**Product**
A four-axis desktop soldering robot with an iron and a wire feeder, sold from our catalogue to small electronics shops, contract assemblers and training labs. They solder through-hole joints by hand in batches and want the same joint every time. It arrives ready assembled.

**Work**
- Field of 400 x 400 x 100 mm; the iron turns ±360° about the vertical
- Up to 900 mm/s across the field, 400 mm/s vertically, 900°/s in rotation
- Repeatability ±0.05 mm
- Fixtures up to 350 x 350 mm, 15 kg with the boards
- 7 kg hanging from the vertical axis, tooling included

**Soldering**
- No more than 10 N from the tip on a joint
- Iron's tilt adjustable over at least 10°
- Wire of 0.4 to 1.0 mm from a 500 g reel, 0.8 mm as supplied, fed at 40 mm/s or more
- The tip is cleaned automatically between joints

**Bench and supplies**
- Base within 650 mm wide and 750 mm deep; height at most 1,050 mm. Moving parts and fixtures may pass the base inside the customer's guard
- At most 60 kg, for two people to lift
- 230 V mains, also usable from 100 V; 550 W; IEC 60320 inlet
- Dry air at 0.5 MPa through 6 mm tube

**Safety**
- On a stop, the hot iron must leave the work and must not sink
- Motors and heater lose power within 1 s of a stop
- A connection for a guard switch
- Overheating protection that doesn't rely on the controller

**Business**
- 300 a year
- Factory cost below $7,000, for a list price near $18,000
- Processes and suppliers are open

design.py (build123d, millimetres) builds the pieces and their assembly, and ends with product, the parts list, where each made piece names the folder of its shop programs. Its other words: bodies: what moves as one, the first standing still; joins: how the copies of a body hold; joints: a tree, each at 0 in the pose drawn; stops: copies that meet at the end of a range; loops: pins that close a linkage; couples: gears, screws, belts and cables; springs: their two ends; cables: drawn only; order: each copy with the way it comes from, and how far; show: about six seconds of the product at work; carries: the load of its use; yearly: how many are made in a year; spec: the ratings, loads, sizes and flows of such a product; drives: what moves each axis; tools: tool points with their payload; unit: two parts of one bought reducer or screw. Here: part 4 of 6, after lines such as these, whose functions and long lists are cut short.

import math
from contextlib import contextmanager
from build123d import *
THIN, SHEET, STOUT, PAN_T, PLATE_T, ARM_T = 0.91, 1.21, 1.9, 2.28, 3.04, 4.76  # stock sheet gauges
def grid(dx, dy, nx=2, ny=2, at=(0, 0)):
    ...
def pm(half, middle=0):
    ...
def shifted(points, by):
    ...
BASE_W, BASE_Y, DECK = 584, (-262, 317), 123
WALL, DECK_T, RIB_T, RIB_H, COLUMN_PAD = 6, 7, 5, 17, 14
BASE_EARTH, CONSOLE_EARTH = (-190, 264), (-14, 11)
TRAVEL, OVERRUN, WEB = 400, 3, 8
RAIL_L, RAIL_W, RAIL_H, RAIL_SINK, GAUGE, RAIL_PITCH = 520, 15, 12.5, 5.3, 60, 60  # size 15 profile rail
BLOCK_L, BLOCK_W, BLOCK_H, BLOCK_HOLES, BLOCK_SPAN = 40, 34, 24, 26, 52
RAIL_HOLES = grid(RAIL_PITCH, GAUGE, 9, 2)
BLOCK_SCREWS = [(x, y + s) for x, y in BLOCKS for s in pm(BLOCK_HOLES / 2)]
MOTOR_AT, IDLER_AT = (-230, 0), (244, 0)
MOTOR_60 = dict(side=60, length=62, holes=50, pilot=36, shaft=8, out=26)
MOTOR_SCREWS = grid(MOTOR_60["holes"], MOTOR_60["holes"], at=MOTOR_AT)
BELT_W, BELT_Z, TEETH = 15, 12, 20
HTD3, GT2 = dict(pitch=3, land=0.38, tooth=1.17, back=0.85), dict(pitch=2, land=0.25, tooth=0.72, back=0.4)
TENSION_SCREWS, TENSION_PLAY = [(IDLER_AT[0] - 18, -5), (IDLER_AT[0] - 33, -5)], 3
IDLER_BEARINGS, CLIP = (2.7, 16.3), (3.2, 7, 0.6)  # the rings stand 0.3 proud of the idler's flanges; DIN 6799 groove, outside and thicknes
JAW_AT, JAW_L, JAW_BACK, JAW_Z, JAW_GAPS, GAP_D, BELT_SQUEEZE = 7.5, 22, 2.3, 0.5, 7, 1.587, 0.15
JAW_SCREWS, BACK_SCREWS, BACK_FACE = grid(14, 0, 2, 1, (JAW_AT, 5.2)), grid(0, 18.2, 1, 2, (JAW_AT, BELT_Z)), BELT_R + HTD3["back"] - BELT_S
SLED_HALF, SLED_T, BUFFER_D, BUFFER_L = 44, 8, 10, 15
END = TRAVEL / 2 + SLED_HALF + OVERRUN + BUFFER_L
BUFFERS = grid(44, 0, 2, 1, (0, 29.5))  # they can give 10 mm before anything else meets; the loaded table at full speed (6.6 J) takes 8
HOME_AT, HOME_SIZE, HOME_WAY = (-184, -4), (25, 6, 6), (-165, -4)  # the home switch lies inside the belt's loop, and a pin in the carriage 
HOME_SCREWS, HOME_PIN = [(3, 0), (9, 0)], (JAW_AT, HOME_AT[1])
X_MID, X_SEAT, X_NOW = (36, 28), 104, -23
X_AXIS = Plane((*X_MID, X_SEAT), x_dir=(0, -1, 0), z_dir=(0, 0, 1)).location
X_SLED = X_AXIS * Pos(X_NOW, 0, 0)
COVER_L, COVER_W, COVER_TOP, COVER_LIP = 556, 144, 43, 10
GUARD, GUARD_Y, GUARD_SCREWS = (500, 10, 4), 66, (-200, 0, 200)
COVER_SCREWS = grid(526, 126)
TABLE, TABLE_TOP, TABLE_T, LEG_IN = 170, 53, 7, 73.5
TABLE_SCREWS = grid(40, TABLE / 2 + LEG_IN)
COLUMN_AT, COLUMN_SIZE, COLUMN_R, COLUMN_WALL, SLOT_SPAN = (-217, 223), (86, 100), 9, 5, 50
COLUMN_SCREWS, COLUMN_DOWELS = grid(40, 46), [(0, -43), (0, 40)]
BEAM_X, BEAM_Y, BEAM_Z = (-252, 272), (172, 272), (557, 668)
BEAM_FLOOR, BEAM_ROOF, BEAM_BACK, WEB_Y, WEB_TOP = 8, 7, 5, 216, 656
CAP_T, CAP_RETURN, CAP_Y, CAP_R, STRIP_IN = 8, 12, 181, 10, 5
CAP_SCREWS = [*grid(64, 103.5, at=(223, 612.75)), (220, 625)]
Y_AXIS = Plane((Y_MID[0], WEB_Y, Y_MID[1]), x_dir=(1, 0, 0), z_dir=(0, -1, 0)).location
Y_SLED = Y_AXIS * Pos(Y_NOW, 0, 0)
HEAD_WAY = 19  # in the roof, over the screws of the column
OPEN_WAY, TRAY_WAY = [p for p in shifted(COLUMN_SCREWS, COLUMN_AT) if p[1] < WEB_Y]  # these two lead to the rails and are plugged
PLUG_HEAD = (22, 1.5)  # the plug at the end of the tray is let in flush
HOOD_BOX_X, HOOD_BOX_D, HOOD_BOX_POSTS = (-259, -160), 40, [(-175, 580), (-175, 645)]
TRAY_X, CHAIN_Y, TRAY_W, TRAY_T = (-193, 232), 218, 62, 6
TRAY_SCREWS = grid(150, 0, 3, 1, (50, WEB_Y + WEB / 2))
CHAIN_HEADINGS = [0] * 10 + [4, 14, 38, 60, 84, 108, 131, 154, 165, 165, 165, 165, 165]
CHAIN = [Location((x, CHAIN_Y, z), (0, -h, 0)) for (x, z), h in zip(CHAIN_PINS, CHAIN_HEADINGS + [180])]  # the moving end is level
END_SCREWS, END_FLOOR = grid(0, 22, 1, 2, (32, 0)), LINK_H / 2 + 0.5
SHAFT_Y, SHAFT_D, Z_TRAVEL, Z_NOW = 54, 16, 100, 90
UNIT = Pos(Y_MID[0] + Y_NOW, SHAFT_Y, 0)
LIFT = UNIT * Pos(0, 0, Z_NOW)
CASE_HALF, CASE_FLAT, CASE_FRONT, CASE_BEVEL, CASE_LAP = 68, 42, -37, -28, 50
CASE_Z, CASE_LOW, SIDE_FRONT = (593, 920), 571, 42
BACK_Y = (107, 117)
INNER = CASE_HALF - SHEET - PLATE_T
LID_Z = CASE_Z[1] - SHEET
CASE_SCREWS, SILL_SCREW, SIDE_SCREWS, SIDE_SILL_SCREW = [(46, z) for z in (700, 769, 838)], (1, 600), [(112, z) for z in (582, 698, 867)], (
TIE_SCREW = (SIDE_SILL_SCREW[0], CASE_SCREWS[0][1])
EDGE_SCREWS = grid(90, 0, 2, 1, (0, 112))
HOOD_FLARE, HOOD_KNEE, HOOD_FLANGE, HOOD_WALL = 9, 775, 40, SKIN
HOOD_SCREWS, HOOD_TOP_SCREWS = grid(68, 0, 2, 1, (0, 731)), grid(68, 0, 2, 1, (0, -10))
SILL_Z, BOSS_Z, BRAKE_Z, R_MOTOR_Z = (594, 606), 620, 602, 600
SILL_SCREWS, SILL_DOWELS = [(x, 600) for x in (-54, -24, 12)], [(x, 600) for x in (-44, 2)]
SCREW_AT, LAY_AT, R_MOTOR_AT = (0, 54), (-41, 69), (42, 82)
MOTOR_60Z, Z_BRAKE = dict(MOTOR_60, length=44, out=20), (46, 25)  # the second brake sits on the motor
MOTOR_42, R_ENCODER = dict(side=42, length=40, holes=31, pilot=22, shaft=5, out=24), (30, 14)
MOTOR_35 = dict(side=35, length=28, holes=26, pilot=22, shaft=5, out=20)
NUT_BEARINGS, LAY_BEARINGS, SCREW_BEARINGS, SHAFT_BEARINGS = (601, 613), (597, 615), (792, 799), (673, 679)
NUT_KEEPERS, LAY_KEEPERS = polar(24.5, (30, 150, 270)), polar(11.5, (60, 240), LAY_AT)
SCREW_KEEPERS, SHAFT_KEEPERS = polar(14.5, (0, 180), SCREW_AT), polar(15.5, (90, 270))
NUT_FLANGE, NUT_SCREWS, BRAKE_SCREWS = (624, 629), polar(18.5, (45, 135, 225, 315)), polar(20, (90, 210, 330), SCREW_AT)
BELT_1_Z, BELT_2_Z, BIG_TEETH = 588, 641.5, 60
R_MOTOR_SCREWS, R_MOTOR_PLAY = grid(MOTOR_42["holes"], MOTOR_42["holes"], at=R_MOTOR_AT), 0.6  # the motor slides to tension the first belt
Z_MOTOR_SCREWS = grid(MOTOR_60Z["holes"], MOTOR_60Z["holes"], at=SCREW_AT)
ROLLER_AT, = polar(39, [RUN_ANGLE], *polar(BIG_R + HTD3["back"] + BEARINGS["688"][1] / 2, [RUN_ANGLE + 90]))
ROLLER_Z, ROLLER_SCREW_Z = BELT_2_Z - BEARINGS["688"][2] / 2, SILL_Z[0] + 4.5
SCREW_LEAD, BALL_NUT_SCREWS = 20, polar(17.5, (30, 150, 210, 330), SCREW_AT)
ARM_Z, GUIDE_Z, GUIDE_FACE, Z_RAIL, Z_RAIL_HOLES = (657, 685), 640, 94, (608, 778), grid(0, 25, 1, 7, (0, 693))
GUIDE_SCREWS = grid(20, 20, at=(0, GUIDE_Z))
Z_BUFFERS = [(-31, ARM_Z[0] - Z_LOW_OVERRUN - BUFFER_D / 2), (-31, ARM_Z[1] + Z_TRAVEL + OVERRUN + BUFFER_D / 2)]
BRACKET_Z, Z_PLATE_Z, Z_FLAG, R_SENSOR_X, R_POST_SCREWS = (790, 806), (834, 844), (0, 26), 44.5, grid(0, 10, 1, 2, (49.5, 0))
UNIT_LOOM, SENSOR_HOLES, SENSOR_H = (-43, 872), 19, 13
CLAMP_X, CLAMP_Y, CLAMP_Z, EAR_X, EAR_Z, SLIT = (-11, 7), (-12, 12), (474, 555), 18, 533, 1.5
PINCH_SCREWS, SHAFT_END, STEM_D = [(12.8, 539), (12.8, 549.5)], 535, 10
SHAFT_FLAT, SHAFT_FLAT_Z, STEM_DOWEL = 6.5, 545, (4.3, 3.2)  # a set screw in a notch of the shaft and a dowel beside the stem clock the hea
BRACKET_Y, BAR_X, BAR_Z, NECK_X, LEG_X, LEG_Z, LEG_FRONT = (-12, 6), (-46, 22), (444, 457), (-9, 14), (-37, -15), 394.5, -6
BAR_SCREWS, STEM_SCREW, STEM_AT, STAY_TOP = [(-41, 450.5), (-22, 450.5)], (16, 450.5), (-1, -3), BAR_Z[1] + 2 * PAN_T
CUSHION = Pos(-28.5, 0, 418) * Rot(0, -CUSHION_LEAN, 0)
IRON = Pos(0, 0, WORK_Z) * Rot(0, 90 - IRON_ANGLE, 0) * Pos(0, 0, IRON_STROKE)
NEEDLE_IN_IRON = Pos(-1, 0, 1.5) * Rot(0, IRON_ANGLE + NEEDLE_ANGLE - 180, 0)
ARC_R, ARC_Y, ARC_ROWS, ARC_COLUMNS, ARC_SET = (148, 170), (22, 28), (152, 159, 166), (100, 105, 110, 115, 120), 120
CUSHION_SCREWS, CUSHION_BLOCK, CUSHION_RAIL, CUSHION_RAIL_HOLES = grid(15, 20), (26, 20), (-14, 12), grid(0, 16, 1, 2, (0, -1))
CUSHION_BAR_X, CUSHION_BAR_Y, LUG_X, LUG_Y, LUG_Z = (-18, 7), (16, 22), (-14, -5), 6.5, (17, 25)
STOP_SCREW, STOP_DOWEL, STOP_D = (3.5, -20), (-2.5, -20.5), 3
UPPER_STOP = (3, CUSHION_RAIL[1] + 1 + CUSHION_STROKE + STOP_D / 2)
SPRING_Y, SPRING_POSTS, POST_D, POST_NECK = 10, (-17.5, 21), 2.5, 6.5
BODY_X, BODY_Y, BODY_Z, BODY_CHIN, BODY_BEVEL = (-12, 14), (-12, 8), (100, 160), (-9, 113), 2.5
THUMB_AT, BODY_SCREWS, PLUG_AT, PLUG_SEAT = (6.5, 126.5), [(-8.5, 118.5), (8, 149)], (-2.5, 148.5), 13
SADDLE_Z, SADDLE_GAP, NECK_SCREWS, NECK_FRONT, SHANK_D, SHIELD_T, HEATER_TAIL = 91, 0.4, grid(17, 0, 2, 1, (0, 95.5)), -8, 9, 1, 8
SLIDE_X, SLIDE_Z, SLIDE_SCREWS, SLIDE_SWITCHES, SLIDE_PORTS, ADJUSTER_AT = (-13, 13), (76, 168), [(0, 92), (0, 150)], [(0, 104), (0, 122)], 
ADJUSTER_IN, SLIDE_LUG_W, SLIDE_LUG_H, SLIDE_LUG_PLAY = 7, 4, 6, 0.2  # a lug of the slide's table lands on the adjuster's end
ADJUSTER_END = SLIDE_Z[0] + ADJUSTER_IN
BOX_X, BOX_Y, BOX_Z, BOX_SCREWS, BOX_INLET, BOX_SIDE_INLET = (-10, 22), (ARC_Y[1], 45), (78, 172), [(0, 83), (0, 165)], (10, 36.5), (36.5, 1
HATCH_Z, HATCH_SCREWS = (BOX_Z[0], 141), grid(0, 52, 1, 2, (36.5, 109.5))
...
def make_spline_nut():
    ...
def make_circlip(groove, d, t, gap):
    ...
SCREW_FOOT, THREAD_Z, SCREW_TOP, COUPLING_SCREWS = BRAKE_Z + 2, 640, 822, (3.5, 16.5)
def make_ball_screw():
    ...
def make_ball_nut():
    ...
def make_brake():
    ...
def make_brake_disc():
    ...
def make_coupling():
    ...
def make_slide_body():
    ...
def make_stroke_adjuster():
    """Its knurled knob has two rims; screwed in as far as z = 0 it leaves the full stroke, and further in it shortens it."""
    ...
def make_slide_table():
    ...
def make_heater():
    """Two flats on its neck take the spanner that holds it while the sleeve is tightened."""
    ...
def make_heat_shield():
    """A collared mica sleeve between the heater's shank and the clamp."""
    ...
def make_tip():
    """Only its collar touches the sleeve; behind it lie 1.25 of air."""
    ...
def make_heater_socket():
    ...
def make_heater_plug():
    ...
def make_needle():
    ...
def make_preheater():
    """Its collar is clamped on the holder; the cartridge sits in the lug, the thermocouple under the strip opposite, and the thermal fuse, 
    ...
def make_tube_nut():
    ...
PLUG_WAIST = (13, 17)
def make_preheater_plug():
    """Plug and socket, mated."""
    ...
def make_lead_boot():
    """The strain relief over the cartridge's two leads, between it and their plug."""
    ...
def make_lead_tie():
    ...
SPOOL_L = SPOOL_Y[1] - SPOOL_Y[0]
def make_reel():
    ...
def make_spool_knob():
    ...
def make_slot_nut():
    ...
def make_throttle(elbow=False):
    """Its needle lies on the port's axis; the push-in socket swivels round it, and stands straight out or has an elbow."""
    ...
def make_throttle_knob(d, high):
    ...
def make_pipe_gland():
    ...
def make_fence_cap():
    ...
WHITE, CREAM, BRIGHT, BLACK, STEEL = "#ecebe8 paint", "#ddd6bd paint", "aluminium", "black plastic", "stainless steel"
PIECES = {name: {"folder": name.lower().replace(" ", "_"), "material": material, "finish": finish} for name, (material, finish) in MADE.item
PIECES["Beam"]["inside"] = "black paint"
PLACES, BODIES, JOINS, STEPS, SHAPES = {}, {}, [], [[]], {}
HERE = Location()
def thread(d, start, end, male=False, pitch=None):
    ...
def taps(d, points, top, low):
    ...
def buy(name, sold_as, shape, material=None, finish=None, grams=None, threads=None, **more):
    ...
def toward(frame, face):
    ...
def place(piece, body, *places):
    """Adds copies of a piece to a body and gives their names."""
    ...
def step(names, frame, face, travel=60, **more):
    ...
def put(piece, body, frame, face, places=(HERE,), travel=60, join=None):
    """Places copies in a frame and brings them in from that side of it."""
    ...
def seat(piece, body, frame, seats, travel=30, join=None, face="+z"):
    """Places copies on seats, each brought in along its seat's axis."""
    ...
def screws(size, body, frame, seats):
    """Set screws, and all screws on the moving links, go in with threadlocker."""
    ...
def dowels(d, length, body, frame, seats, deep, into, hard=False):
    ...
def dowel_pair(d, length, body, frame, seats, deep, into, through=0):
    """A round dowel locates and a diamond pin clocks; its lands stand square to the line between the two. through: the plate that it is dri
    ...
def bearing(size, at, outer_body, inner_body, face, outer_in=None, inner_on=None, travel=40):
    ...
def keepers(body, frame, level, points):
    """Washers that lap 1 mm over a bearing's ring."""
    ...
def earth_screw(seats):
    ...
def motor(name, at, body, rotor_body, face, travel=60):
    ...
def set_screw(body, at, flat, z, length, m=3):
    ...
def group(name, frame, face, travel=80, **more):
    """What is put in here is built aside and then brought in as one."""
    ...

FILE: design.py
def belt(piece, body, at):
    names = place(piece, body, at)
    STEPS[-1].append({"put": names, "in_place": "wound"})
    return names[0]


def between(a, b, z):
    return Pos(*a, z) * Rot(0, 0, math.degrees(math.atan2(b[1] - a[1], b[0] - a[0])))


FLIP, WASHER_T = Rot(180, 0, 0), 0.8
for name, size, grams, rating in (("Axis motor", MOTOR_60, 850, "1.3 N m, 2.8 A"), ("Z motor", MOTOR_60Z, 750, "0.66 N m, 2.4 A, with power-off brake 46 x 25 on its rear shaft, 0.5 N m, 24 V 7 W"), ("R motor", MOTOR_42, 310, "0.24 N m, 1.4 A, with battery-free multi-turn absolute encoder, 5 V, RS-485"), ("Feed motor", MOTOR_35, 130, "0.1 N m, 0.75 A")):
    phases, angle = ("two", 1.8) if size is MOTOR_35 else ("five", 0.72)
    sold_as = f"{phases}-phase stepper motor {size['side']} x {size['length']}, {angle} degrees, 24 V, {rating}"
    buy(name, sold_as, lambda size=size: make_motor(**size, rear=R_ENCODER if size is MOTOR_42 else Z_BRAKE if size is MOTOR_60Z else None), "laminated steel", "black paint", 0.8 * grams, taps(3, grid(size["holes"], size["holes"]), 0, -5) if size["side"] < 60 else None)
    buy(name + " rotor", sold_as, lambda size=size: make_rotor(**size), "steel", "ground steel", 0.2 * grams)
FIRST_MESH, SECOND_MESH = in_mesh(GT2, LAY_AT, R_MOTOR_AT), in_mesh(HTD3, (0, 0), LAY_AT)
for name, form, teeth, width, bore, hub, hub_l, turn, grams in (("Axis pulley", HTD3, TEETH, BELT_W, 8, 17, 7.5, 0, 13), ("Lay pulley", HTD3, TEETH, 9, 8, 17, 7.5, SECOND_MESH[1], 10),
                                                                 ("R motor pulley", GT2, TEETH, 6, 5, 14, 7, FIRST_MESH[1], 5), ("Lay wheel", GT2, BIG_TEETH, 6, 8, 17, 7, FIRST_MESH[0], 28)):
    z, m = -width / 2 - 1.5 - hub_l / 2, 4 if width == BELT_W else 3
    buy(name, f"toothed pulley {'HTD 3M' if form is HTD3 else 'GT2'} x {teeth}, for {width} mm belt, hub {hub} with one set screw, bore {bore}", lambda a=(form, teeth, width, bore, hub, hub_l, (), turn, m): make_pulley(*a),
        "aluminium", BRIGHT, grams, [thread(m, (hub / 2, 0, z), (bore / 2, 0, z))])
SPLINE_HUB = BELT_2_Z - 6 - NUT_FLANGE[1] - THIN
buy("Spline pulley", "timing pulley HTD 3M, 60 teeth, no flanges, 9 mm belt, bore 26, four bolt holes", lambda: make_pulley(HTD3, BIG_TEETH, 9, 26, 44, SPLINE_HUB, NUT_SCREWS, SECOND_MESH[0]), "aluminium", BRIGHT, 75)
buy("Idler", "timing idler pulley HTD 3M, 20 teeth, 15 mm belt, for two 685 bearings", make_idler, "aluminium", BRIGHT, 8)
buy("Axis belt", "timing belt round-tooth 3 mm, 15 wide, steel cords, endless, 1008 long, 336 teeth", lambda: make_belt(HTD3, BELT_W, TEETH, TEETH, IDLER_AT[0] - MOTOR_AT[0]), "rubber", "black rubber", 45, flexible=True)
buy("First R belt", "timing belt round-tooth 2 mm, 6 wide, endless, 250 long, 125 teeth", lambda: make_belt(GT2, 6, BIG_TEETH, TEETH, math.dist(LAY_AT, R_MOTOR_AT)), "rubber", "black rubber", 2, flexible=True)
buy("Second R belt", "timing belt round-tooth 3 mm, 9 wide, endless, 285 long, 95 teeth", lambda: make_belt(HTD3, 9, BIG_TEETH, TEETH, math.dist((0, 0), LAY_AT)), "rubber", "black rubber", 7, flexible=True)
for name, sold_as, span, (w, h), holes, m, sunk, grams, (length, width, gap, high, taps_at, deep, block_grams) in (
        ("Axis", "profile rail and carriage 15, low, short, 520 long, 5.4 kN", pm(RAIL_L / 2), (RAIL_W, RAIL_H), [x for x, y in RAIL_HOLES[::2]], 4, RAIL_SINK, 650, (BLOCK_L, BLOCK_W, 4.5, BLOCK_H, grid(0, BLOCK_HOLES, 1, 2), 6, 90)),
        ("Z", "profile rail and carriage miniature 12, long, 170 long, 3.72 kN", Z_RAIL, (12, 8), [z for x, z in Z_RAIL_HOLES], 3, 4.5, 110, (45, 27, 3, 13, grid(20, 20), 3.5, 54))):
    buy(name + " rail", sold_as, lambda a=(span, w, h, holes, m, sunk): make_rail(*a), "bearing steel", "blackened steel" if name == "Axis" else "ground steel", grams)
    buy(name + " block", sold_as, lambda a=((w, h), length, width, gap, high, taps_at, m, deep): make_guide_block(*a), "bearing steel", "ground steel", block_grams, taps(m, taps_at, high, high - deep))
buy("Buffer", "urethane buffer 10 x 15, 90 Shore A, with M4 stud", lambda: make_buffer(4.5), "TPU", "black rubber", 3, [thread(4, (0, 0, 0), (0, 0, -4.5), True)])
buy("Stop pin", "steel stop pin 10 x 15 with urethane cover and M4 stud", lambda: make_buffer(8), "steel", "black rubber", 6, [thread(4, (0, 0, 0), (0, 0, -8), True)])
buy("Home sensor", "slotted optical sensor 5 mm, 5 to 24 V, with plug", make_sensor, "PBT", BLACK, 3)
buy("Home switch", "flat inductive proximity switch 25 x 6 x 6, senses upward, 1.6 mm, 12 to 24 V", make_home_switch, "PBT", BLACK, 2)
buy("Blanking plug", "rubber blanking plug for a 19 mm hole", lambda: turned([(0, PLUG_HEAD[1]), PLUG_HEAD, (PLUG_HEAD[0], 0), (HEAD_WAY + 0.4, 0), (HEAD_WAY + 0.4, -5), (0, -5)]), "rubber", "light grey plastic", 2)
buy("E-clip", f"DIN6799 {CLIP[0]}", lambda: make_circlip(*CLIP, 1.3))
buy("Foot", "rubber foot 30 x 15, 80 Shore A, screw hole M5, 35 kg", make_foot, "rubber", "black rubber", 13)
buy("Clinch nut", "CLINCH M3", lambda: make_clinch_nut(3, 6.3, 1.5))
buy("Clinch nut M4", "CLINCH M4", lambda: make_clinch_nut(4, 7.9, 2))
buy("Washer M4", "ISO7089 M4", lambda: ring(4.3, 9, 0, WASHER_T))
buy("Nut M4", "ISO4032 M4", lambda: make_nut(4, 7, 3.2))
buy("Earth stud", "STUD M4x10", lambda: turned([(0, 0), (4, 0), (4, 9.52), (3.1, 10), (0, 10)]))
buy("Earth tag", "ring terminal M4 for 1.5 mm2", lambda: ring(4.3, 8, 0, WASHER_T), "copper", "tin", 0.3)
buy("Cable bush", "rubber cable bush for a 22 mm hole", lambda: make_bush(22, 20), "rubber", "black rubber", 1)


def home_sensor(body, frame, at):
    seat("Home sensor", body, frame, [at], 20)
    screws("Cap M3x8", body, frame * at, on("+z", 3, sensor_screws((0, 0))))


def rail_screws(size, body, frame, seats, sled, shift):
    """The rail's screws; for those under the carriage it is pushed aside."""
    hidden = [s for s in seats if ((frame * s).position - sled[0].position).length < sled[1]]
    screws(size, body, frame, [s for s in seats if s not in hidden])
    screws(size, body, frame, hidden)
    STEPS[-1][-1]["aside"] = {name: [round(v, 3) for v in shift] for name in sled[2]}


def belt_drive(axis, frame, sled, carriage, entry, idler_path=None):
    """Motor, idler, belt, rails and carriage of X or Y. The idler stands at the near end of its slots while the belt goes on."""
    with group(f"{axis} motor", frame, "-z"):
        at = frame * Pos(*MOTOR_AT, -WEB)
        motor("Axis motor", at, "base", f"{axis} motor", "-z")
        put("Axis pulley", f"{axis} motor", frame, "+z", [Pos(*MOTOR_AT, BELT_Z)])
        set_screw(f"{axis} motor", frame * Pos(*MOTOR_AT, BELT_Z), 3.5, -12.75, 5, 4)
    screws("Cap M4x12", "base", frame, on("-z", -WEB - 6, MOTOR_SCREWS))
    seat("Home switch", "base", frame, on("+z", 0, [HOME_AT]))
    screws("Cap M2.5x8", "base", frame, on("+z", 3, shifted(HOME_SCREWS, HOME_AT)))
    with group(f"{axis} tensioner", frame, "-z", **({"path": idler_path} if idler_path else {})):
        tensioner = put("Tensioner", "base", frame, "-z")
        stud = put("Idler stud", "base", frame, "+z", [Pos(*IDLER_AT)], join=(tensioner, "press"))
    screws("Button M4x16", "base", frame, on("+z", 0, TENSION_SCREWS))
    with group(f"{axis} idler", frame, "+z"):
        idler = put("Idler", f"{axis} idler", frame, "+z", [Pos(*IDLER_AT, BELT_Z)])
        for z, face in zip(IDLER_BEARINGS, ("-z", "+z")):
            bearing("685", frame * Pos(*IDLER_AT, z), f"{axis} idler", "base", face, idler, stud)
    put("E-clip", "base", frame, "-x", [Pos(*IDLER_AT, IDLER_TOP)], 12, (stud, "snap"))
    belt("Axis belt", "base", frame * Pos(*MOTOR_AT, BELT_Z))
    put("Belt jaw", axis, sled, "+z")
    put("Belt back", axis, sled, "+z")
    screws("Cap M2.5x10", axis, sled, on("-y", JAW_BACK, BACK_SCREWS))
    clamp = len(BODIES[axis])
    with group(f"{axis} guide", frame, *entry):
        put(carriage, axis, sled, "+z")
        for y in pm(GAUGE / 2):
            step(place("Axis rail", "base", frame * Pos(0, y)) + place("Axis block", axis, *[sled * Pos(x, y) for x in pm(BLOCK_SPAN / 2)]), frame, "-z")
        screws("Cap M4x8", axis, sled, on("+z", BLOCK_H + SLED_T - 4.5, BLOCK_SCREWS))
    rail_screws("Cap M4x14", "base", frame, on("+z", RAIL_H - RAIL_SINK, RAIL_HOLES), (sled, 60, BODIES[axis][clamp:]), Vector(toward(frame, "+x")) * 130)
    screws("Cap M3x10", axis, sled, on("+z", BLOCK_H + SLED_T - 3.5, JAW_SCREWS))
    dowels(4, 24, axis, sled, on("+z", BLOCK_H + SLED_T, [HOME_PIN]), BLOCK_H + SLED_T - HOME_SIZE[2] - 1, carriage + "-1")


# X unit
put("Base", "base", HERE, "+z")
earth_screw(on("-z", DECK - COLUMN_PAD + 1, [BASE_EARTH]))
put("Guard strip", "base", X_AXIS, "+z", [Pos(0, y, DECK - X_SEAT) for y in pm(GUARD_Y)])
screws("Flat M3x10", "base", X_AXIS, on("+z", DECK - X_SEAT + GUARD[2], [(x, y) for x in GUARD_SCREWS for y in pm(GUARD_Y)]))
belt_drive("X", X_AXIS, X_SLED, "X carriage", ("+z", 60))
for turn in (0, 180):
    end = X_AXIS * Rot(0, 0, turn)
    with group(f"end block {turn}", end, "+z"):
        put("End block", "base", end, "+z")
        seat("Buffer", "base", end, on("+x", -END, BUFFERS))
put("X cover", "base", X_AXIS, "+z")
screws("Button M4x30", "base", X_AXIS, on("+z", COVER_TOP, COVER_SCREWS))
put("Table", "X", X_SLED, "+z")
screws("Cap M4x10", "X", X_SLED, on("+z", TABLE_TOP - 5, TABLE_SCREWS))

# Column and beam
dowel_pair(6, 14, "base", HERE, on("+z", DECK, shifted(COLUMN_DOWELS, COLUMN_AT)), 7, "Base-1")
put("Column", "base", Pos(*COLUMN_AT, DECK), "+z")
screws("Cap M8x30", "base", HERE, on("-z", DECK - DECK_T - 5, shifted(COLUMN_SCREWS, COLUMN_AT)))
dowel_pair(6, 14, "base", HERE, on("+z", BEAM_Z[0], shifted(COLUMN_DOWELS, COLUMN_AT)), 7, "Column-1")
put("Beam", "base", HERE, "+z")
screws("Flat M8x25", "base", HERE, on("+z", BEAM_Z[0] + BEAM_FLOOR, shifted(COLUMN_SCREWS, COLUMN_AT)))
STEPS[-1][-1]["travel"] = 135
belt_drive("Y", Y_AXIS, Y_SLED, "Y carriage", ("+x", 530), [[0, 32, 0], [90, 0, 0]])
buy("Cover post", "hexagon standoff M4 x 40, male and female", lambda: make_standoff(4, 7, HOOD_BOX_D, 5), "brass", "nickel", 12,
    [thread(4, (0, 0, 0), (0, 0, -5), True), *taps(4, [(0, 0)], HOOD_BOX_D, HOOD_BOX_D - 8)])
seat("Cover post", "base", HERE, on("+y", BEAM_Y[1], HOOD_BOX_POSTS))
put("Motor cover", "base", MOTOR_COVER, "-z")
screws("Button M4x8", "base", MOTOR_COVER, on("-z", 0, HOOD_BOX_POSTS))
for name, x, side, (inward, outward) in (("Left cap", BEAM_X[0], -1, ("+x", "-x")), ("Right cap", BEAM_X[1], 1, ("-x", "+x"))):
    with group(name.lower(), HERE, outward):
        put(name, "base", Pos(x, 0, 0), outward)
        seat("Buffer", "base", Y_AXIS, on(inward, side * END, BUFFERS))
    screws("Button M3x12", "base", HERE, on(outward, x + side * CAP_T, CAP_SCREWS if side > 0 else CAP_SCREWS[:4]))
    if side < 0:
        put("Strip", "base", HERE, "+x", travel=540)
seat("Blanking plug", "base", HERE, on("+z", BEAM_Z[1], [OPEN_WAY]) + on("+z", BEAM_Z[1] - PLUG_HEAD[1], [TRAY_WAY]), join=("Beam-1", "press"))
put("Chain tray", "base", Pos(0, 0, BEAM_Z[1]), "+z")
screws("Flat M4x12", "base", HERE, on("+z", BEAM_Z[1] + TRAY_T, TRAY_SCREWS))

# Z and R unit
SCREW, LAY, R_MOTOR = UNIT * Pos(*SCREW_AT), UNIT * Pos(*LAY_AT), UNIT * Pos(*R_MOTOR_AT, R_MOTOR_Z) * FLIP
Z_GUIDE = Plane((0, BACK_Y[0], 0), x_dir=(0, 0, 1), z_dir=(0, -1, 0)).location
BALL_SCREW, SPLINE = "ball screw and nut 12 x 20, thread 152 long, 3.7 kN", "ball spline 16, shaft 247 long with machined ends, with flanged nut"
buy("Ball screw", BALL_SCREW, make_ball_screw, "bearing steel", "bright steel", 160,
    [thread(12, (0, 0, THREAD_Z), (0, 0, SCREW_BEARINGS[0]), True, SCREW_LEAD), thread(8, (0, 0, BRACKET_Z[1] + 6), (0, 0, BRACKET_Z[1]), True, 1)])
buy("Ball nut", BALL_SCREW, make_ball_nut, "bearing steel", "grey steel", 150, [thread(12, (0, 0, ARM_Z[0] - 8), (0, 0, ARM_Z[1]), False, SCREW_LEAD)])
buy("Spline shaft", SPLINE, make_spline_shaft, "bearing steel", "chrome", 370, [thread(12, (0, 0, ARM_Z[1] + 7), (0, 0, ARM_Z[1]), True, 1)])
buy("Spline nut", SPLINE, make_spline_nut, "bearing steel", "ground steel", 190, taps(3, NUT_SCREWS, *NUT_FLANGE[::-1]))
buy("Circlip", "spiral retaining ring without lugs, 34.6 outside, for the DIN 471 groove 30 x 1.6", lambda: make_circlip(28.6, 34.6, 1.5, 0.5), "spring steel", "blackened steel", 3)
buy("Wiper", "shaft wiper NBR 16 x 39 x 2.5", lambda: ring(SHAFT_D - 0.4, 39.4, 0, 2.5), "rubber NBR", "black rubber", 4)
buy("Screw locknut", "self-locking bearing nut M8 x 1", lambda: ring(8, 12, 0, 5), "steel", "blackened steel", 3, [thread(8, (0, 0, 5), (0, 0, 0), False, 1)])
buy("Shaft locknut", "self-locking bearing nut M12 x 1", lambda: make_nut(12, 15, 5), "steel", "blackened steel", 4, [thread(12, (0, 0, 5), (0, 0, 0), False, 1)])
buy("Brake", "power-off holding brake 46 x 25 with friction flange, D bore 6, 0.5 N m, 24 V 7 W", make_brake, "mild steel S235", "zinc steel", 177)
buy("Brake disc", "power-off holding brake 46 x 25 with friction flange, D bore 6, 0.5 N m, 24 V 7 W", make_brake_disc, "steel", "black linings", 13)
buy("Coupling", "disc coupling 19 x 20 with set screws, bores 6 and 8", make_coupling, "aluminium", BRIGHT, 12, [thread(4, (9.5, 0, z), (r, 0, z)) for z, r in zip(COUPLING_SCREWS, (3, 4))])
dowel_pair(4, 12, "Y", UNIT, on("-y", BACK_Y[1], LIP_DOWELS), 5.5, "Y carriage-1")
with group("Z unit", UNIT, "-y"):
    put("Back plate", "Y", UNIT, "-y")
    step(place("Z rail", "Y", UNIT * Z_GUIDE) + place("Z block", "Z", LIFT * Z_GUIDE * Pos(GUIDE_Z, 0, 0)), UNIT, "-y")
    rail_screws("Cap M3x10", "Y", UNIT, on("-y", BACK_Y[0] - 3.5, Z_RAIL_HOLES), (LIFT * Pos(0, BACK_Y[0], GUIDE_Z), 26, ["Z block-1"]), (0, 0, -60))
    seat("Stop pin", "Y", UNIT, on("-y", BACK_Y[0], Z_BUFFERS))
    seat("Cable bush", "Y", UNIT, on("+y", BACK_Y[1], [UNIT_LOOM]), join=("Back plate-1", "press"))
    with group("lifting block", UNIT, "-y"):
        put("Lifting block", "Z", LIFT, "+z")
        for z in SHAFT_BEARINGS:
            bearing("6901", LIFT * Pos(0, 0, z), "Z", "head", "+z", "Lifting block-1", "Spline shaft-1")
        keepers("Z", LIFT, ARM_Z[1], SHAFT_KEEPERS)
        dowels(3, 50, "Z", LIFT, on("+z", ARM_Z[1], [Z_FLAG]), 10, "Lifting block-1")
    screws("Cap M3x10", "Z", LIFT, on("-y", GUIDE_FACE - 7, GUIDE_SCREWS))
    put("Screw bracket", "Y", UNIT, "+x")
    dowel_pair(4, 16, "Y", UNIT, on("+y", BACK_Y[1], BRACKET_DOWELS), 16, "Back plate-1", BACK_Y[1] - BACK_Y[0])
    screws("Cap M4x16", "Y", UNIT, on("+y", BACK_Y[1] - 4.5, BRACKET_SCREWS))
    for z in SCREW_BEARINGS:
        bearing("708", SCREW * Pos(0, 0, z), "Y", "Z screw", "+z", "Screw bracket-1", "Ball screw-1")
    keepers("Y", UNIT, BRACKET_Z[1], SCREW_KEEPERS)
    step(place("Ball screw", "Z screw", SCREW) + place("Ball nut", "Z", SCREW * Pos(0, 0, Z_NOW)), UNIT, "-z", 200)
    screws("Cap M4x12", "Z", LIFT, on("-z", ARM_Z[0] - 4, BALL_NUT_SCREWS))
    put("Screw locknut", "Z screw", SCREW, "+z", [Pos(0, 0, BRACKET_Z[1])])
    COUPLING = SCREW * Pos(0, 0, BRACKET_Z[1] + 6.5)
    put("Coupling", "Z screw", COUPLING, "+z")
    set_screw("Z screw", COUPLING, 2.5, COUPLING_SCREWS[0], 6, 4)
    with group("motor shelf", UNIT, "+z"):
        put("Motor shelf", "Y", UNIT, "+z")
        motor("Z motor", SCREW * Pos(0, 0, Z_PLATE_Z[1]) * FLIP, "Y", "Z screw", "-z")
        screws("Cap M4x14", "Y", UNIT, on("+z", Z_PLATE_Z[1] + 6, Z_MOTOR_SCREWS))
        home_sensor("Y", UNIT, on("-z", Z_PLATE_Z[0], [Z_FLAG])[0])
    set_screw("Z screw", COUPLING, 3.5, COUPLING_SCREWS[1], 6, 4)
    screws("Cap M4x16", "Y", UNIT, on("+y", BACK_Y[1] - 4.5, Z_PLATE_SCREWS))
    with group("sill", UNIT, "-z", 220):
        put("Sill", "Y", UNIT, "+z")
        bearing("6806", UNIT * Pos(0, 0, NUT_BEARINGS[0]), "Y", "R", "+z", "Sill-1", "Spline nut-1")
        put("Bearing spacer", "Y", UNIT, "+z", [Pos(0, 0, NUT_BEARINGS[0] + 7)])
        put("Inner spacer", "R", UNIT, "+z", [Pos(0, 0, NUT_BEARINGS[1] - SPACER_L)])
        bearing("6806", UNIT * Pos(0, 0, NUT_BEARINGS[1]), "Y", "R", "+z", "Sill-1", "Spline nut-1")
        with group("layshaft", UNIT, "+z"):
            put("Layshaft", "R layshaft", LAY, "+z")
            for z, face in zip(LAY_BEARINGS, ("-z", "+z")):
                bearing("688", LAY * Pos(0, 0, z), "Y", "R layshaft", face, "Sill-1", "Layshaft-1")
        keepers("Y", UNIT, BOSS_Z, NUT_KEEPERS + LAY_KEEPERS)
        step(place("Brake", "Y", SCREW * Pos(0, 0, BRAKE_Z)) + place("Brake disc", "Z screw", SCREW * Pos(0, 0, BRAKE_Z)), UNIT, "+z")
        screws("Cap M3x30", "Y", UNIT, on("+z", BRAKE_Z + 25, BRAKE_SCREWS))
        motor("R motor", R_MOTOR, "Y", "R motor", "-z")
        screws("Button M3x10", "Y", UNIT, on("-z", SILL_Z[0], R_MOTOR_SCREWS))
        step(place("Spline nut", "R", UNIT) + place("Spline shaft", "head", LIFT), UNIT, "+z", 120)
        put("Circlip", "R", UNIT, "-z", [Pos(0, 0, NUT_BEARINGS[0] - 1.5)], 90, ("Spline nut-1", "snap"))
        put("Wiper", "Y", UNIT, "-z", [Pos(0, 0, SILL_Z[0])], 90, ("Sill-1", "press"))
        put("Home flag", "R", UNIT, "+z", [Pos(0, 0, NUT_FLANGE[1])], 170)
        put("Spline pulley", "R", UNIT, "+z", [Pos(0, 0, BELT_2_Z)], 170)
        screws("Cap M3x20", "R", UNIT, on("+z", BELT_2_Z + 2, NUT_SCREWS))
        with group("R sensor", UNIT, "+x", 40):
            put("Sensor post", "Y", UNIT, "+z")
            home_sensor("Y", UNIT, on("-x", R_SENSOR_X, [(0, R_SENSOR_Z)])[0] * Rot(0, 0, 90))
        screws("Cap M3x40", "Y", UNIT, on("+z", R_SENSOR_Z + 12, R_POST_SCREWS))
        for pulley, body, at, face, flat, z, length in (("Lay pulley", "R layshaft", LAY * Pos(0, 0, BELT_2_Z), "+z", 3.5, -9.75, 5), ("Lay wheel", "R layshaft", LAY * Pos(0, 0, BELT_1_Z), "-z", 3.5, -8, 5),
                                                        ("R motor pulley", "R motor", UNIT * Pos(*R_MOTOR_AT, BELT_1_Z), "-z", 2, -8, 5)):
            put(pulley, body, at, face)
            set_screw(body, at, flat, z, length)
        belt("First R belt", "Y", UNIT * between(LAY_AT, R_MOTOR_AT, BELT_1_Z))
        belt("Second R belt", "Y", UNIT * between((0, 0), LAY_AT, BELT_2_Z))
        with group("roller", UNIT, "-x", 30):
            put("Roller post", "Y", UNIT, "+z", [Pos(*ROLLER_AT)])
            ROLLER, _ = bearing("688", UNIT * Pos(*ROLLER_AT, ROLLER_Z), "R roller", "Y", "+z", inner_on="Roller post-1")
            keepers("Y", UNIT, ROLLER_TOP, [ROLLER_AT])
        screws("Cap M4x16", "Y", UNIT, on("-z", ROLLER_SCREW_Z, [ROLLER_AT]))
    dowel_pair(4, 16, "Y", UNIT, on("+y", BACK_Y[1], SILL_DOWELS), 16, "Back plate-1", BACK_Y[1] - BACK_Y[0])
    screws("Cap M4x16", "Y", UNIT, on("+y", BACK_Y[1] - 4.5, SILL_SCREWS))
    put("Shaft locknut", "head", LIFT, "+z", [Pos(0, 0, ARM_Z[1])], 20)
    with group("chain bracket", CHAIN[-1], "+y", 60):
        put("Chain bracket", "Y", CHAIN[-1], "+y")
        seat("Clinch nut M4", "Y", CHAIN[-1], on("+z", END_FLOOR + PAN_T, END_SCREWS), 10, ("Chain bracket-1", "press"))
    screws("Button M4x10", "Y", CHAIN[-1], on("+y", PAN_T - CHAIN_WALL, CHAIN_BRACKET_SCREWS))
screws("Cap M4x14", "Y", UNIT, on("-y", BACK_Y[0] + 4.5, LIP_SCREWS))

# Drag chain
DRAG_CHAIN, FIRST_LOOSE = "drag chain 36 x 50, pitch 30.5, least radius 55, 23 links with end brackets", 6  # the first six links stay on the tray all along Y
buy("Chain link", DRAG_CHAIN, make_chain_link, "PA6", BLACK, 11)
buy("Fixed chain end", DRAG_CHAIN, lambda: make_chain_end(True), "PA6", BLACK, 12)
buy("Moving chain end", DRAG_CHAIN, lambda: make_chain_end(False), "PA6", BLACK, 12)
LINK_BODIES = ["base" if k < FIRST_LOOSE else f"link {k + 1}" for k in range(len(CHAIN_HEADINGS))]
LINKS = [put("Fixed chain end", "base", CHAIN[0], "+z")]
screws("Button M4x8", "base", HERE, on("+z", BEAM_Z[1] + TRAY_T + 3, FIXED_END_SCREWS))
for piece, body, at in zip(["Chain link"] * len(LINK_BODIES) + ["Moving chain end"], LINK_BODIES + ["Y"], CHAIN):
    LINKS += place(piece, body, at)
    STEPS[-1].append({"put": LINKS[-1:], "in_place": "opened"})  # the side plates are sprung over the pins
JOINS.extend([a, b, "linked"] for a, b in zip(LINKS[1:FIRST_LOOSE + 1], LINKS))

screws("Button M4x8", "Y", CHAIN[-1], on("-z", END_FLOOR - 3, END_SCREWS))

# Housing
put("Belt guard", "Y", UNIT, "-z", travel=30)
screws("Button M3x6", "Y", UNIT, on("-z", CASE_LOW, EDGE_SCREWS))
buy("Tie mount", "cable tie mount 10 x 10 x 6 with M3 thread", make_tie_mount, "PA6", "white plastic", 0.6, taps(3, [(0, 0)], 0, 6))
for face, inward, x, side in (("-x", "+x", -INNER - PLATE_T, -1), ("+x", "-x", INNER, 1)):
    with group(f"side plate {face}", UNIT, face):
        put("Side plate", "Y", UNIT, face, [Pos(x, 0, 0)])
        seat("Tie mount", "Y", UNIT, on(inward, side * INNER, [TIE_SCREW]))  # for the leads of the brake and the R motor
        screws("Button M3x8", "Y", UNIT, on(face, side * (INNER + PLATE_T), [TIE_SCREW]))
    screws("Button M3x8", "Y", UNIT, on(face, side * (INNER + PLATE_T), SIDE_SCREWS + [SIDE_SILL_SCREW]))
with group("front cover", UNIT, "-y", 120):
    put("Front cover", "Y", UNIT, "-y")
    seat("Clinch nut", "Y", UNIT, on("+y", CASE_FRONT + SHEET, HOOD_SCREWS), 10, ("Front cover-1", "press"))
screws("Button M3x5", "Y", UNIT, on("+x", CASE_HALF, CASE_SCREWS + [SILL_SCREW]) + on("-x", -CASE_HALF, CASE_SCREWS + [SILL_SCREW]))
with group("lid", UNIT, "+z"):
    put("Lid", "Y", UNIT, "+z")
    seat("Clinch nut", "Y", UNIT, on("-z", LID_Z, HOOD_TOP_SCREWS), 10, ("Lid-1", "press"))
screws("Button M3x6", "Y", UNIT, on("+z", CASE_Z[1], EDGE_SCREWS))
put("Hood", "Y", UNIT, "-y")
screws("Button M3x6", "Y", UNIT, on("-y", CASE_FRONT - HOOD_WALL, HOOD_SCREWS) + on("+z", CASE_Z[1] + HOOD_WALL, HOOD_TOP_SCREWS))

# Head
TOOL, GUIDE, NEEDLE = UNIT * IRON, UNIT * CUSHION, UNIT * IRON * NEEDLE_IN_IRON
CUSHION_GUIDE = Plane((0, CUSHION_BAR_Y[0], 0), x_dir=(0, 0, 1), z_dir=(0, -1, 0)).location
SPEED_CONTROLLERS = [port * Rot(0, 0, turn) for port, turn in zip(on("-x", SLIDE_X[0], SLIDE_PORTS, TOOL), (90, 180))]  # the upper one's elbow lies to the rear
AIR_SLIDE, HEATER, PREHEATER, SPOOL = ("air slide cylinder with two end switches, bore 8, stroke 10, 0.5 MPa", "cross heater cartridge 48 V 250 W with two thermocouples, earth lead and mica sleeve", "solder wire preheater 24 V 10 W with thermocouple, thermal fuse 167 C in series with the cartridge, and plugs",
                                       "reel of flux-cored solder wire 0.8 mm, 500 g")
buy("Slide body", AIR_SLIDE, make_slide_body, "aluminium", CREAM, 50,
    [thread(3, (x, ARC_Y[0], z), (x, ARC_Y[0] - 5, z)) for x, z in SLIDE_SCREWS] + [thread(5, (SLIDE_X[0], *p), (SLIDE_X[0] + 5, *p)) for p in SLIDE_PORTS]
    + taps(4, [ADJUSTER_AT], SLIDE_Z[0], ADJUSTER_END))
buy("Stroke adjuster", "knurled stroke adjuster M4 with locking patch", make_stroke_adjuster, "stainless steel 303", STEEL, 7, [thread(4, (0, 0, 4), (0, 0, -ADJUSTER_IN), True)])
buy("Slide table", AIR_SLIDE, make_slide_table, "aluminium", BRIGHT, 30, [thread(d, (x, BODY_Y[1], z), (x, 13, z)) for d, (x, z) in zip((4, 2.5, 2.5), [THUMB_AT, *BODY_SCREWS])])
buy("Heater", HEATER, make_heater, "stainless steel 304", STEEL, 50, [thread(12, (0, 0, SLEEVE_Z[1] - 9), (0, 0, SLEEVE_Z[1]), True, 1)])
for name, sold_as, elbow, knob, colour in (("Speed controller", "meter-out speed controller M5, swivel elbow for 4 mm tube", True, (6, 3), "blackened steel"), ("Throttle", "throttle valve M5 for 4 mm tube", False, (8.5, 5), "#2a8fe0 plastic")):
    buy(name, sold_as, lambda elbow=elbow: make_throttle(elbow), "PBT", "white plastic", 7, [thread(5, (0, 0, 0), (0, 0, -4), True), thread(3, (0, 0, 13.5), (0, 0, 9))])
    buy(name + " knob", sold_as, lambda knob=knob: make_throttle_knob(*knob), "brass" if elbow else "PBT", colour, 1, [thread(3, (0, 0, 15.5), (0, 0, 10), True)])
BALL_SLIDE = "miniature ball slide 20 x 10, 26 long, stroke 10, 0.9 kN"
buy("Cushion rail", BALL_SLIDE, make_cushion_rail, "bearing steel", "ground steel", 10, taps(3, [(z, x) for x, z in CUSHION_RAIL_HOLES], 0, 5))
buy("Cushion block", BALL_SLIDE, make_cushion_block, "bearing steel", "ground steel", 22, taps(2.5, [(z, x) for x, z in CUSHION_SCREWS], 10, 6))
buy("Spring post", "spring anchor post M3 with neck and head", make_spring_post, "stainless steel 303", "grey steel", 0.6, [thread(3, (0, 0, 0), (0, 0, -4), True)])
buy("Nut M2.5", "ISO4032 M2.5", lambda: make_nut(2.5, 5, 2))
buy("Hex screw M2.5x5", "ISO4017 M2.5x5", lambda: make_hex_screw(2.5, 5, 5, 1.7), finish=STEEL)
buy("Heat shield", HEATER, make_heat_shield, "mica", "#a8a293 plastic", 1.4)
buy("Tip", "soldering tip for the cross heater, copper with 300 um of iron, 1 mm point tinned", make_tip, "copper", "blackened steel", 17)
buy("Lead bush", "silicone cable bush for a 6.5 mm hole", lambda: make_bush(6.5, 4.6), "silicone rubber", "black rubber", 0.3)
buy("Grommet", "rubber grommet for a 20 mm hole, 20 x 15, 1.5 mm panel", make_grommet, "rubber", "black rubber", 1.9)
CONNECTOR = "circular plug and socket with crimp contacts, 7 poles, 8 A"
buy("Heater socket", CONNECTOR, make_heater_socket, "brass", "nickel", 7)
buy("Heater plug", CONNECTOR, make_heater_plug, "PBT", BLACK, 7)
buy("Needle", "solder feed needle for 0.8 mm wire, with nut", make_needle, "stainless steel 304", STEEL, 2, [thread(4, (0, 0, HOLDER_Z[0]), (0, 0, HOLDER_Z[0] + 6), True)])
buy("Preheater", PREHEATER, make_preheater, "stainless steel 304", STEEL, 14,
    [thread(2.5, (5.25, *COLLAR_SCREW), (HOLDER_D / 2, *COLLAR_SCREW)), thread(2.5, *[(CARTRIDGE_SCREW[0], y, CARTRIDGE_SCREW[1]) for y in (-3, 2)])])
buy("Tube nut", PREHEATER, make_tube_nut, "PPS", BLACK, 0.3)
buy("Lead boot", PREHEATER, make_lead_boot, "silicone rubber", "black rubber", 0.2)
buy("Preheater plug", PREHEATER, make_preheater_plug, "PBT", BLACK, 2)
buy("Plug ring", PREHEATER, lambda: ring(4.5, LEAD_PLUG_D - 0.5, *PLUG_WAIST), "brass", "nickel", 0.4)
buy("Lead tie", "cable tie 2.5 wide, nylon, drawn round two plugs", make_lead_tie, "PA6", BLACK, 0.2)
buy("Encoder", "Hall encoder module 10 x 2, 5 to 24 V, 128 pulses", lambda: turned([(0, 0), (ENCODER_D, 0), (ENCODER_D, ENCODER_T), (0, ENCODER_T)]), "PBT", BLACK, 0.4)
buy("Encoder magnet", "diametric magnet 4 x 1.5", lambda: turned([(0, 0), (4, 0), (4, 1.5), (0, 1.5)]), "NdFeB", "nickel", 0.15)
buy("Reel", SPOOL, make_reel, "PS", "#12834f plastic", 30)
buy("Solder", SPOOL, lambda: ring(30, 64, 2.5, SPOOL_L - 2.5), "tin", "#a9a79b metal", 500)
buy("Drag washer", "felt washer 6 x 58 x 2", lambda: ring(6.4, 58, 0, 2), "felt", "black felt", 1)
buy("Spool stud", "ROD M6x35", lambda: turned([(0, 0), (6, 0), (6, -35), (0, -35)]))
buy("Spool knob", "knurled knob 38 with self-locking M6 insert", make_spool_knob, "PA6", BLACK, 24, taps(6, [(0, 0)], 20, 0))
for name, m, length, d, high, finish in (("Heater screw", 4, 24, 13, 3, "grey steel"), ("Pressure knob", 5, 10, 10, 4.9, BLACK), ("Release knob", 5, 16, 10, 4.9, BLACK), ("Window knob", 3, 8, 10, 6, STEEL), ("Box knob", 4, 6, 9.5, 8, STEEL)):
    buy(name, f"knurled thumb screw M{m} x {length}" + " with locking patch" * (m == 5), lambda a=(m, length, d, high): make_thumb_screw(*a), "stainless steel 303", finish, 4, [thread(m, (0, 0, 0), (0, 0, -length), True)])
PIECES["Spindle"]["threads"] = [thread(6, (0, 0, 0), (0, 0, 14)), thread(6, (0, 0, SPINDLE_END), (0, 0, SPINDLE_END - 14))]
PIECES["Sleeve"]["threads"] = [thread(12, (0, 0, SLEEVE_Z[1]), (0, 0, SLEEVE_Z[1] - 11), False, 1)]


def facing_front(at, y):
    """A frame on the head whose z looks forward."""
    return UNIT * on("-y", y, [at])[0]

with group("head", UNIT, "-z"):
    put("Shaft clamp", "head", UNIT, "+z")
    put("Stem", "head", UNIT, "-z", [Pos(*STEM_AT)], join=("Shaft clamp-1", "press"))
    dowels(2.5, 10, "head", UNIT, on("-z", CLAMP_Z[0], [STEM_DOWEL]), 6, "Shaft clamp-1")
    with group("feeder", UNIT, "-x"):
        put("Feeder case", "head", UNIT, "-x")
        seat("Cable bush", "head", UNIT, on("-x", FEEDER_X[0], [FEEDER_LOOM]), join=("Feeder case-1", "press"))
        seat("Encoder", "head", UNIT, on("+y", FEEDER_Y[0] + FEEDER_WALLS[1] - ENCODER_T, [PINCH_ROLLER]), 60, ("Feeder case-1", "glue"))
        motor("Feed motor", facing_front(FEED_ROLLER, FEEDER_Y[0] + FEEDER_WALLS[1]), "head", "feed", "-z")
        screws("Flat M3x8", "head", UNIT, on("-y", FEEDER_Y[0], grid(MOTOR_35["holes"], MOTOR_35["holes"], at=FEED_ROLLER)))
        roller = UNIT * on("+y", WIRE_Y - 3.5, [FEED_ROLLER])[0]
        put("Feed roller", "feed", roller, "-z")
        set_screw("feed", roller, 2, 10.5, 5)
        dowels(2.5, 20, "head", UNIT, on("-y", FEEDER_Y[0], FEED_DOWELS), FEEDER_WALLS[1], "Feeder case-1")
        with group("feed block", UNIT, "-y"):
            put("Feed block", "head", UNIT, "-y")
            dowels(3, 14, "head", UNIT, on("+y", PINCH_ARM_Y[0] - 0.3, [PINCH_PIVOT]), 6, "Feed block-1")
            pinch = UNIT * on("+y", WIRE_Y - 3.5, [PINCH_ROLLER])[0]
            with group("pinch arm", UNIT, "+y", 30):
                put("Pinch arm", "pinch arm", UNIT, "+y")
                for z in (7.8, 11.8):
                    bearing("684", pinch * Pos(0, 0, z), "pinch arm", "pinch", "+z", "Pinch arm-1", "Pinch roller-1")
            put("Pinch roller", "pinch", pinch, "-z")
            put("Encoder magnet", "pinch", pinch, "+z", [Pos(0, 0, PINCH_ROLLER_SECTION[-1][1])], join=("Pinch roller-1", "glue"))
            put("Pinch spring", "head", UNIT, "+z", [Pos(*PRESSURE_KNOB, PINCH_SEAT)], 30)
            for name, at in (("Pressure knob", PRESSURE_KNOB), ("Release knob", RELEASE_KNOB)):
                seat(name, "head", UNIT, on("+z", KNOB_Z, [at]))
            seat("Wire guide", "head", UNIT, on("-x", FEED_ROLLER[0] - GUIDE_GAP, [(WIRE_Y, WIRE_Z)]) + on("+x", FEED_ROLLER[0] + GUIDE_GAP, [(WIRE_Y, WIRE_Z)]), 50, ("Feed block-1", "glue"))
            seat("Outlet nozzle", "head", UNIT, on("-x", FEED_ROLLER[0] - GUIDE_GAP - GUIDE_L + 7, [(WIRE_Y, WIRE_Z)]), join=("Wire guide-1", "glue"))  # retaining compound
        screws("Cap M3x20", "head", UNIT, on("-y", FEED_Y[0] + 2, FEED_SCREWS))
        put("Feed window", "head", UNIT, "-y")
        seat("Window knob", "head", UNIT, on("-y", FEED_Y[0] - WINDOW_T, [COVER_KNOB]))
        with group("feeder lid", UNIT, "+y", 30):
            put("Feeder lid", "head", UNIT, "+y")
            seat("Grommet", "head", UNIT, on("+y", FEEDER_Y[1] + SHEET, [LID_LOOM]), join=("Feeder lid-1", "snap"))
        screws("Button M3x6", "head", UNIT, on("+y", FEEDER_Y[1] + SHEET, FEEDER_LID_SCREWS))
    screws("Cap M4x20", "head", UNIT, on("+x", CLAMP_X[1] - 4.5, FEEDER_SCREWS))
    with group("iron", UNIT, "-z"):
        put("Cushion bar", "cushion", GUIDE, "+y")
        seat("Spring post", "cushion", GUIDE, on("-x", LUG_X[0], [(SPRING_Y, SPRING_POSTS[1])]), 8)
        step(place("Cushion rail", "cushion", GUIDE * CUSHION_GUIDE) + place("Cushion block", "head", GUIDE * CUSHION_GUIDE), UNIT, "-y")
        screws("Flat M3x10", "cushion", GUIDE, on("+y", CUSHION_BAR_Y[1], CUSHION_RAIL_HOLES))
        with group("head bracket", UNIT, "-y"):
            put("Head bracket", "head", UNIT, "-y")
            dowels(2.5, 18, "head", GUIDE, on("+y", BRACKET_Y[1], [STOP_DOWEL]), BRACKET_Y[1] - LEG_FRONT, "Head bracket-1")
            CUSHION_PIN, = dowels(STOP_D, 24, "head", GUIDE, on("+y", BRACKET_Y[1], [UPPER_STOP]), 8, "Head bracket-1", hard=True)
            put("Cushion stop", "head", GUIDE, "+y")
            screws("Cap M3x18", "head", GUIDE, on("-y", LEG_FRONT, [STOP_SCREW]))
            seat("Spring post", "head", GUIDE, on("-x", LUG_X[0], [(SPRING_Y, SPRING_POSTS[0])]), 8)
            put("Cable stay", "head", UNIT, "+y")
            screws("Cap M3x16", "head", UNIT, on("-y", BRACKET_Y[0] + 4, BAR_SCREWS))
        screws("Cap M2.5x12", "head", GUIDE, on("-y", LEG_FRONT + 3, CUSHION_SCREWS))
        put("Cushion spring", "head", GUIDE * SPRING_AT, "+y", travel=20)
        dowel_pair(3, 10, "cushion", GUIDE, on("+y", CUSHION_BAR_Y[1], ARC_DOWELS), 5.5, "Cushion bar-1")
        put("Angle plate", "cushion", TOOL, "+y")
        screws("Cap M3x12", "cushion", GUIDE, on("+y", ARC_Y[1], ARC_SCREW))
        with group("air slide", TOOL, "-y"):
            step(place("Slide body", "cushion", TOOL) + place("Slide table", "iron", TOOL), TOOL, "+x")
            seat("Stroke adjuster", "cushion", TOOL, on("-z", SLIDE_Z[0], [ADJUSTER_AT]), 12)
            for port in SPEED_CONTROLLERS:
                step(place("Speed controller", "cushion", port) + place("Speed controller knob", "cushion", port), TOOL, "-x", 12)
        screws("Flat M3x10", "cushion", TOOL, on("+y", ARC_Y[1], SLIDE_SCREWS))
        put("Slide cover", "cushion", TOOL, "+y")
        screws("Cap M3x16", "cushion", TOOL, on("+y", BOX_Y[1] - 6, BOX_SCREWS))
        seat("Lead bush", "cushion", TOOL, on("+z", BOX_Z[1], [BOX_INLET]) + on("+x", BOX_X[1], [BOX_SIDE_INLET]), 12, ("Slide cover-1", "press"))
        put("Cover hatch", "cushion", TOOL, "+x")
        screws("Button M3x6", "cushion", TOOL, on("+x", BOX_X[1] + SHEET, HATCH_SCREWS))
        with group("heater block", TOOL, "-y"):
            put("Iron body", "iron", TOOL, "-y")
            step(place("Heater", "iron", TOOL) + place("Heat shield", "iron", TOOL), TOOL, "-z")
            put("Heater clamp", "iron", TOOL, "-y")
            screws("Cap M3x14", "iron", TOOL, on("-y", NECK_FRONT, NECK_SCREWS))
            put("Tip", "iron", TOOL, "-z")
            put("Sleeve", "iron", TOOL, "-z", travel=90)
            outlet = on("-y", BODY_Y[0], [PLUG_AT], TOOL)
            step(place("Heater socket", "iron", *outlet) + place("Heater plug", "iron", *outlet), TOOL, "-y", 30)
            put("Needle arm", "iron", TOOL, "-x")
            screws("Flat M3x8", "iron", TOOL, on("-x", ARM_FACE, ARM_SCREWS))
            put("Needle shelf", "iron", TOOL, "-z")
            screws("Cap M3x10", "iron", TOOL, on("-z", SHELF_Z[0], [SHELF_SCREW]))
            with group("needle", TOOL, "-z"):
                put("Angle block", "iron", TOOL, "-y")
                dowels(ROD_D, ROD_L, "iron", TOOL, on("+z", ANGLE_BLOCK_Z[1], [(ROD_X, 0)]), ROD_SEAT, "Angle block-1")
                put("Needle cradle", "iron", TOOL, "+y")
                seat("Nut M2.5", "iron", TOOL, on("+y", CRADLE_Y[1], [ANGLE_SCREW]), 10)
                screws("Cap M2.5x20", "iron", TOOL, on("-y", ANGLE_BLOCK_Y[0] + 2.5, [ANGLE_SCREW]))
                screws("Hex M2.5x5", "iron", TOOL, on("+x", ANGLE_BLOCK_X[1] + 5, [SIDE_SCREW]))
                put("Needle link", "iron", TOOL, "-y")
                screws("Button M3x6", "iron", TOOL, on("-y", LINK_Y[0], [EAR_AT]))
                with group("needle holder", NEEDLE, "-y"):
                    put("Needle clamp", "iron", NEEDLE, "-y")
                    put("Needle holder", "iron", NEEDLE, "+z")
                    screws("Cap M2.5x8", "iron", NEEDLE, on("-y", 2 - LINK_Y[0], [GRIP_SCREW]))
                    put("Needle", "iron", NEEDLE, "-z")
                    plugs = [NEEDLE * LEADS * Pos(*p) for p in LEAD_PLUGS]
                    step(place("Preheater", "iron", NEEDLE) + place("Tube nut", "iron", NEEDLE * Pos(0, 0, PREHEATER_Z[1])) + place("Lead boot", "iron", NEEDLE)
                         + place("Preheater plug", "iron", *plugs) + place("Plug ring", "iron", *plugs), NEEDLE, "+z")
                    screws("Cap M2.5x4", "iron", NEEDLE, on("+x", HOLDER_D / 2 + 4, [COLLAR_SCREW]) + on("-y", -3, [CARTRIDGE_SCREW]))
                    STEPS[-1].append({"put": place("Lead tie", "iron", NEEDLE * LEADS), "in_place": "tied"})
                screws("Cap M3x10", "iron", NEEDLE, on("-y", 3 - LINK_Y[0], [PIVOT]))
            screws("Cap M3x10", "iron", TOOL, on("+z", SHELF_Z[1], [JACK_SCREW]))
            screws("Cap M2.5x5", "iron", TOOL, on("-y", -ROD_D / 2 - 5, [ROD_SCREW]))
        seat("Heater screw", "iron", TOOL, on("-y", BODY_Y[0], [THUMB_AT]))
        screws("Cap M2.5x20", "iron", TOOL, on("-y", BODY_Y[0] + 3, BODY_SCREWS))
    screws("Cap M4x14", "head", UNIT, on("-y", BRACKET_Y[0] + 4, [STEM_SCREW]))
    JOINS.extend([["Head bracket-1", "Stem-1", "clamp"], ["Heater socket-1", "Iron body-1", "press"], ["Heater clamp-1", "Heat shield-1", "clamp"], ["Needle clamp-1", "Needle holder-1", "clamp"]])
    JOINS.extend(["Lead tie-1", f"Preheater plug-{k}", "tie"] for k in (1, 2))
    JOINS.extend(["Lead boot-1", end, "glue"] for end in ("Preheater-1", "Preheater plug-1"))  # the preheater's maker pots both ends in silicone
    put("Spool arm", "head", UNIT, "+y")
    screws("Cap M4x12", "head", UNIT, on("+y", CLAMP_Y[1] + ARM_T, SPOOL_ARM_SCREWS))
    seat("Spindle", "head", HERE, [facing_front(SPOOL_AT, CLAMP_Y[1])])
    screws("Cap M6x16", "head", UNIT, on("+y", CLAMP_Y[1] + ARM_T, [SPOOL_AT]))
    seat("Spool stud", "head", HERE, [facing_front(SPOOL_AT, SPOOL_Y[0] - 23)])  # with threadlocker
screws("Set M4x5", "head", UNIT, on("+y", SHAFT_FLAT + 5, [(0, SHAFT_FLAT_Z)]))
screws("Cap M4x20", "head", UNIT, on("-y", CLAMP_Y[0] + 4, PINCH_SCREWS))
JOINS.append(["Shaft clamp-1", "Spline shaft-1", "clamp"])
step(place("Reel", "spool", facing_front(SPOOL_AT, SPOOL_Y[1])) + place("Solder", "spool", facing_front(SPOOL_AT, SPOOL_Y[1])), UNIT, "-y", 100)
seat("Drag washer", "head", HERE, [facing_front(SPOOL_AT, SPOOL_Y[0])])
seat("Spool knob", "head", HERE, [facing_front(SPOOL_AT, SPOOL_Y[0] - 1.7)])  # it squeezes the felt and sets the drag

# Tip cleaner
buy("Slot nut", "slot nut for slot 6, M4", make_slot_nut, "steel", "zinc steel", 2, taps(4, [(0, 0)], 9.2, 4.2))
buy("Fence cap", "end cap for 20 x 20 profile, with pin", make_fence_cap, "PA6", "light grey plastic", 1)
buy("Pipe gland", "compression fitting M5 for 4 mm pipe", make_pipe_gland, "brass", "nickel", 2, [thread(5, (0, 0, 0), (0, 0, -3), True)])
FENCE_AT, THROTTLE = Pos(0, FENCE_Y, MOUNT_TOP + FENCE / 2), on("-y", NOZZLE_BLOCK[1][0], [(0, AIR_Z)], NOZZLE)[0]
GLAND = NOZZLE * Pos(*GLAND_AT, NOZZLE_BLOCK[2][1])


def on_washers(size, seats):
    seat("Washer M4", "base", HERE, seats, 10)
    screws(size, "base", HERE, [s * Pos(0, 0, WASHER_T) for s in seats])


with group("cleaner", HERE, "+z", 30):
    put("Cleaner plate", "base", MOUNT, "+z")
    for face, y, side in (("-y", MOUNT_Y[0], -1), ("+y", MOUNT_Y[1], 1)):
        put("End plate", "base", MOUNT, face, [Pos(0, y + min(side, 0) * STOUT, 0)])
        screws("Button M3x8", "base", MOUNT, on(face, y + side * STOUT, MOUNT_END_SCREWS))
    with group("fence", HERE, "+z"):
        put("Fence", "base", FENCE_AT, "+z")
        for x, turn in [(x, 0) for x in BOX_KNOBS[::-1]] + [(x, 90) for x in ANGLES[::-1]]:
            put("Slot nut", "base", FENCE_AT, "-x", [Pos(x, 0, 0) * Rot(turn, 0, 0)], 110)
        seat("Fence cap", "base", FENCE_AT, on("-x", FENCE_X[0], [(0, 0)]) + on("+x", FENCE_X[1], [(0, 0)]), 10, ("Fence-1", "press"))
        put("Fence bracket", "base", HERE, "-y", [Pos(x, FENCE_FRONT, MOUNT_TOP) for x in ANGLES])
        on_washers("Cap M4x10", on("-y", FENCE_FRONT - ANGLE_T, [(x, MOUNT_TOP + FENCE / 2) for x in ANGLES]))
    put("Nut M4", "base", HERE, "-z", [Pos(*p, MOUNT_TOP - MOUNT_ROOF - 3.2) * Rot(0, 0, 30) for p in FENCE_SCREWS])
    on_washers("Cap M4x14", on("+z", MOUNT_TOP + ANGLE_T, FENCE_SCREWS))
screws("Flat M4x20", "base", HERE, on("+z", MOUNT_TOP, MOUNT_SCREWS))
with group("cleaner box", HERE, "+z", 40):
    put("Cleaner box", "base", HERE, "+z")
    seat("Clinch nut", "base", HERE, on("+y", BIN_Y[0] + SHEET, BIN_NUTS) + on("+x", BIN_X[0] + 2 * SHEET, BIN_SCREWS) + on("-x", BIN_X[1] - 2 * SHEET, BIN_SCREWS), 10, ("Cleaner box-1", "press"))
    with group("baffle", HERE, "+y", 30):
        put("Baffle", "base", HERE, "+y")
        seat("Clinch nut", "base", HERE, on("+y", BIN_Y[0] + 2 * SHEET, [BAFFLE_SCREW]), 10, ("Baffle-1", "press"))
    screws("Button M3x5", "base", HERE, on("-y", BIN_Y[0], [BAFFLE_SCREW]))
    for face, x, outside in (("-x", BIN_X[0], BIN_X[0]), ("+x", BIN_X[1] - SHEET, BIN_X[1])):
        put("Cleaner side", "base", HERE, face, [Pos(x, 0, 0)])
        screws("Button M3x5", "base", HERE, on(face, outside, BIN_SCREWS))
    put("Cleaner foot", "base", HERE, "-y")
    screws("Button M3x6", "base", HERE, on("-y", BIN_Y[0] - STOUT, FOOT_SCREWS))
seat("Box knob", "base", HERE, on("+z", FENCE_TOP + STOUT, [(x, FENCE_Y) for x in BOX_KNOBS]), 8)  # loosened, they let the box slide along the fence to the tip
put("Lip block", "base", HERE, "-y")
screws("Cap M3x8", "base", HERE, on("-y", LIP_BLOCK[1][0] + 3, [LIP_BLOCK_SCREW]))
put("Drip lip", "base", HERE, "-y")
screws("Button M3x5", "base", HERE, on("+z", LIP_BLOCK[2][1] + THIN, [LIP_SCREW]))
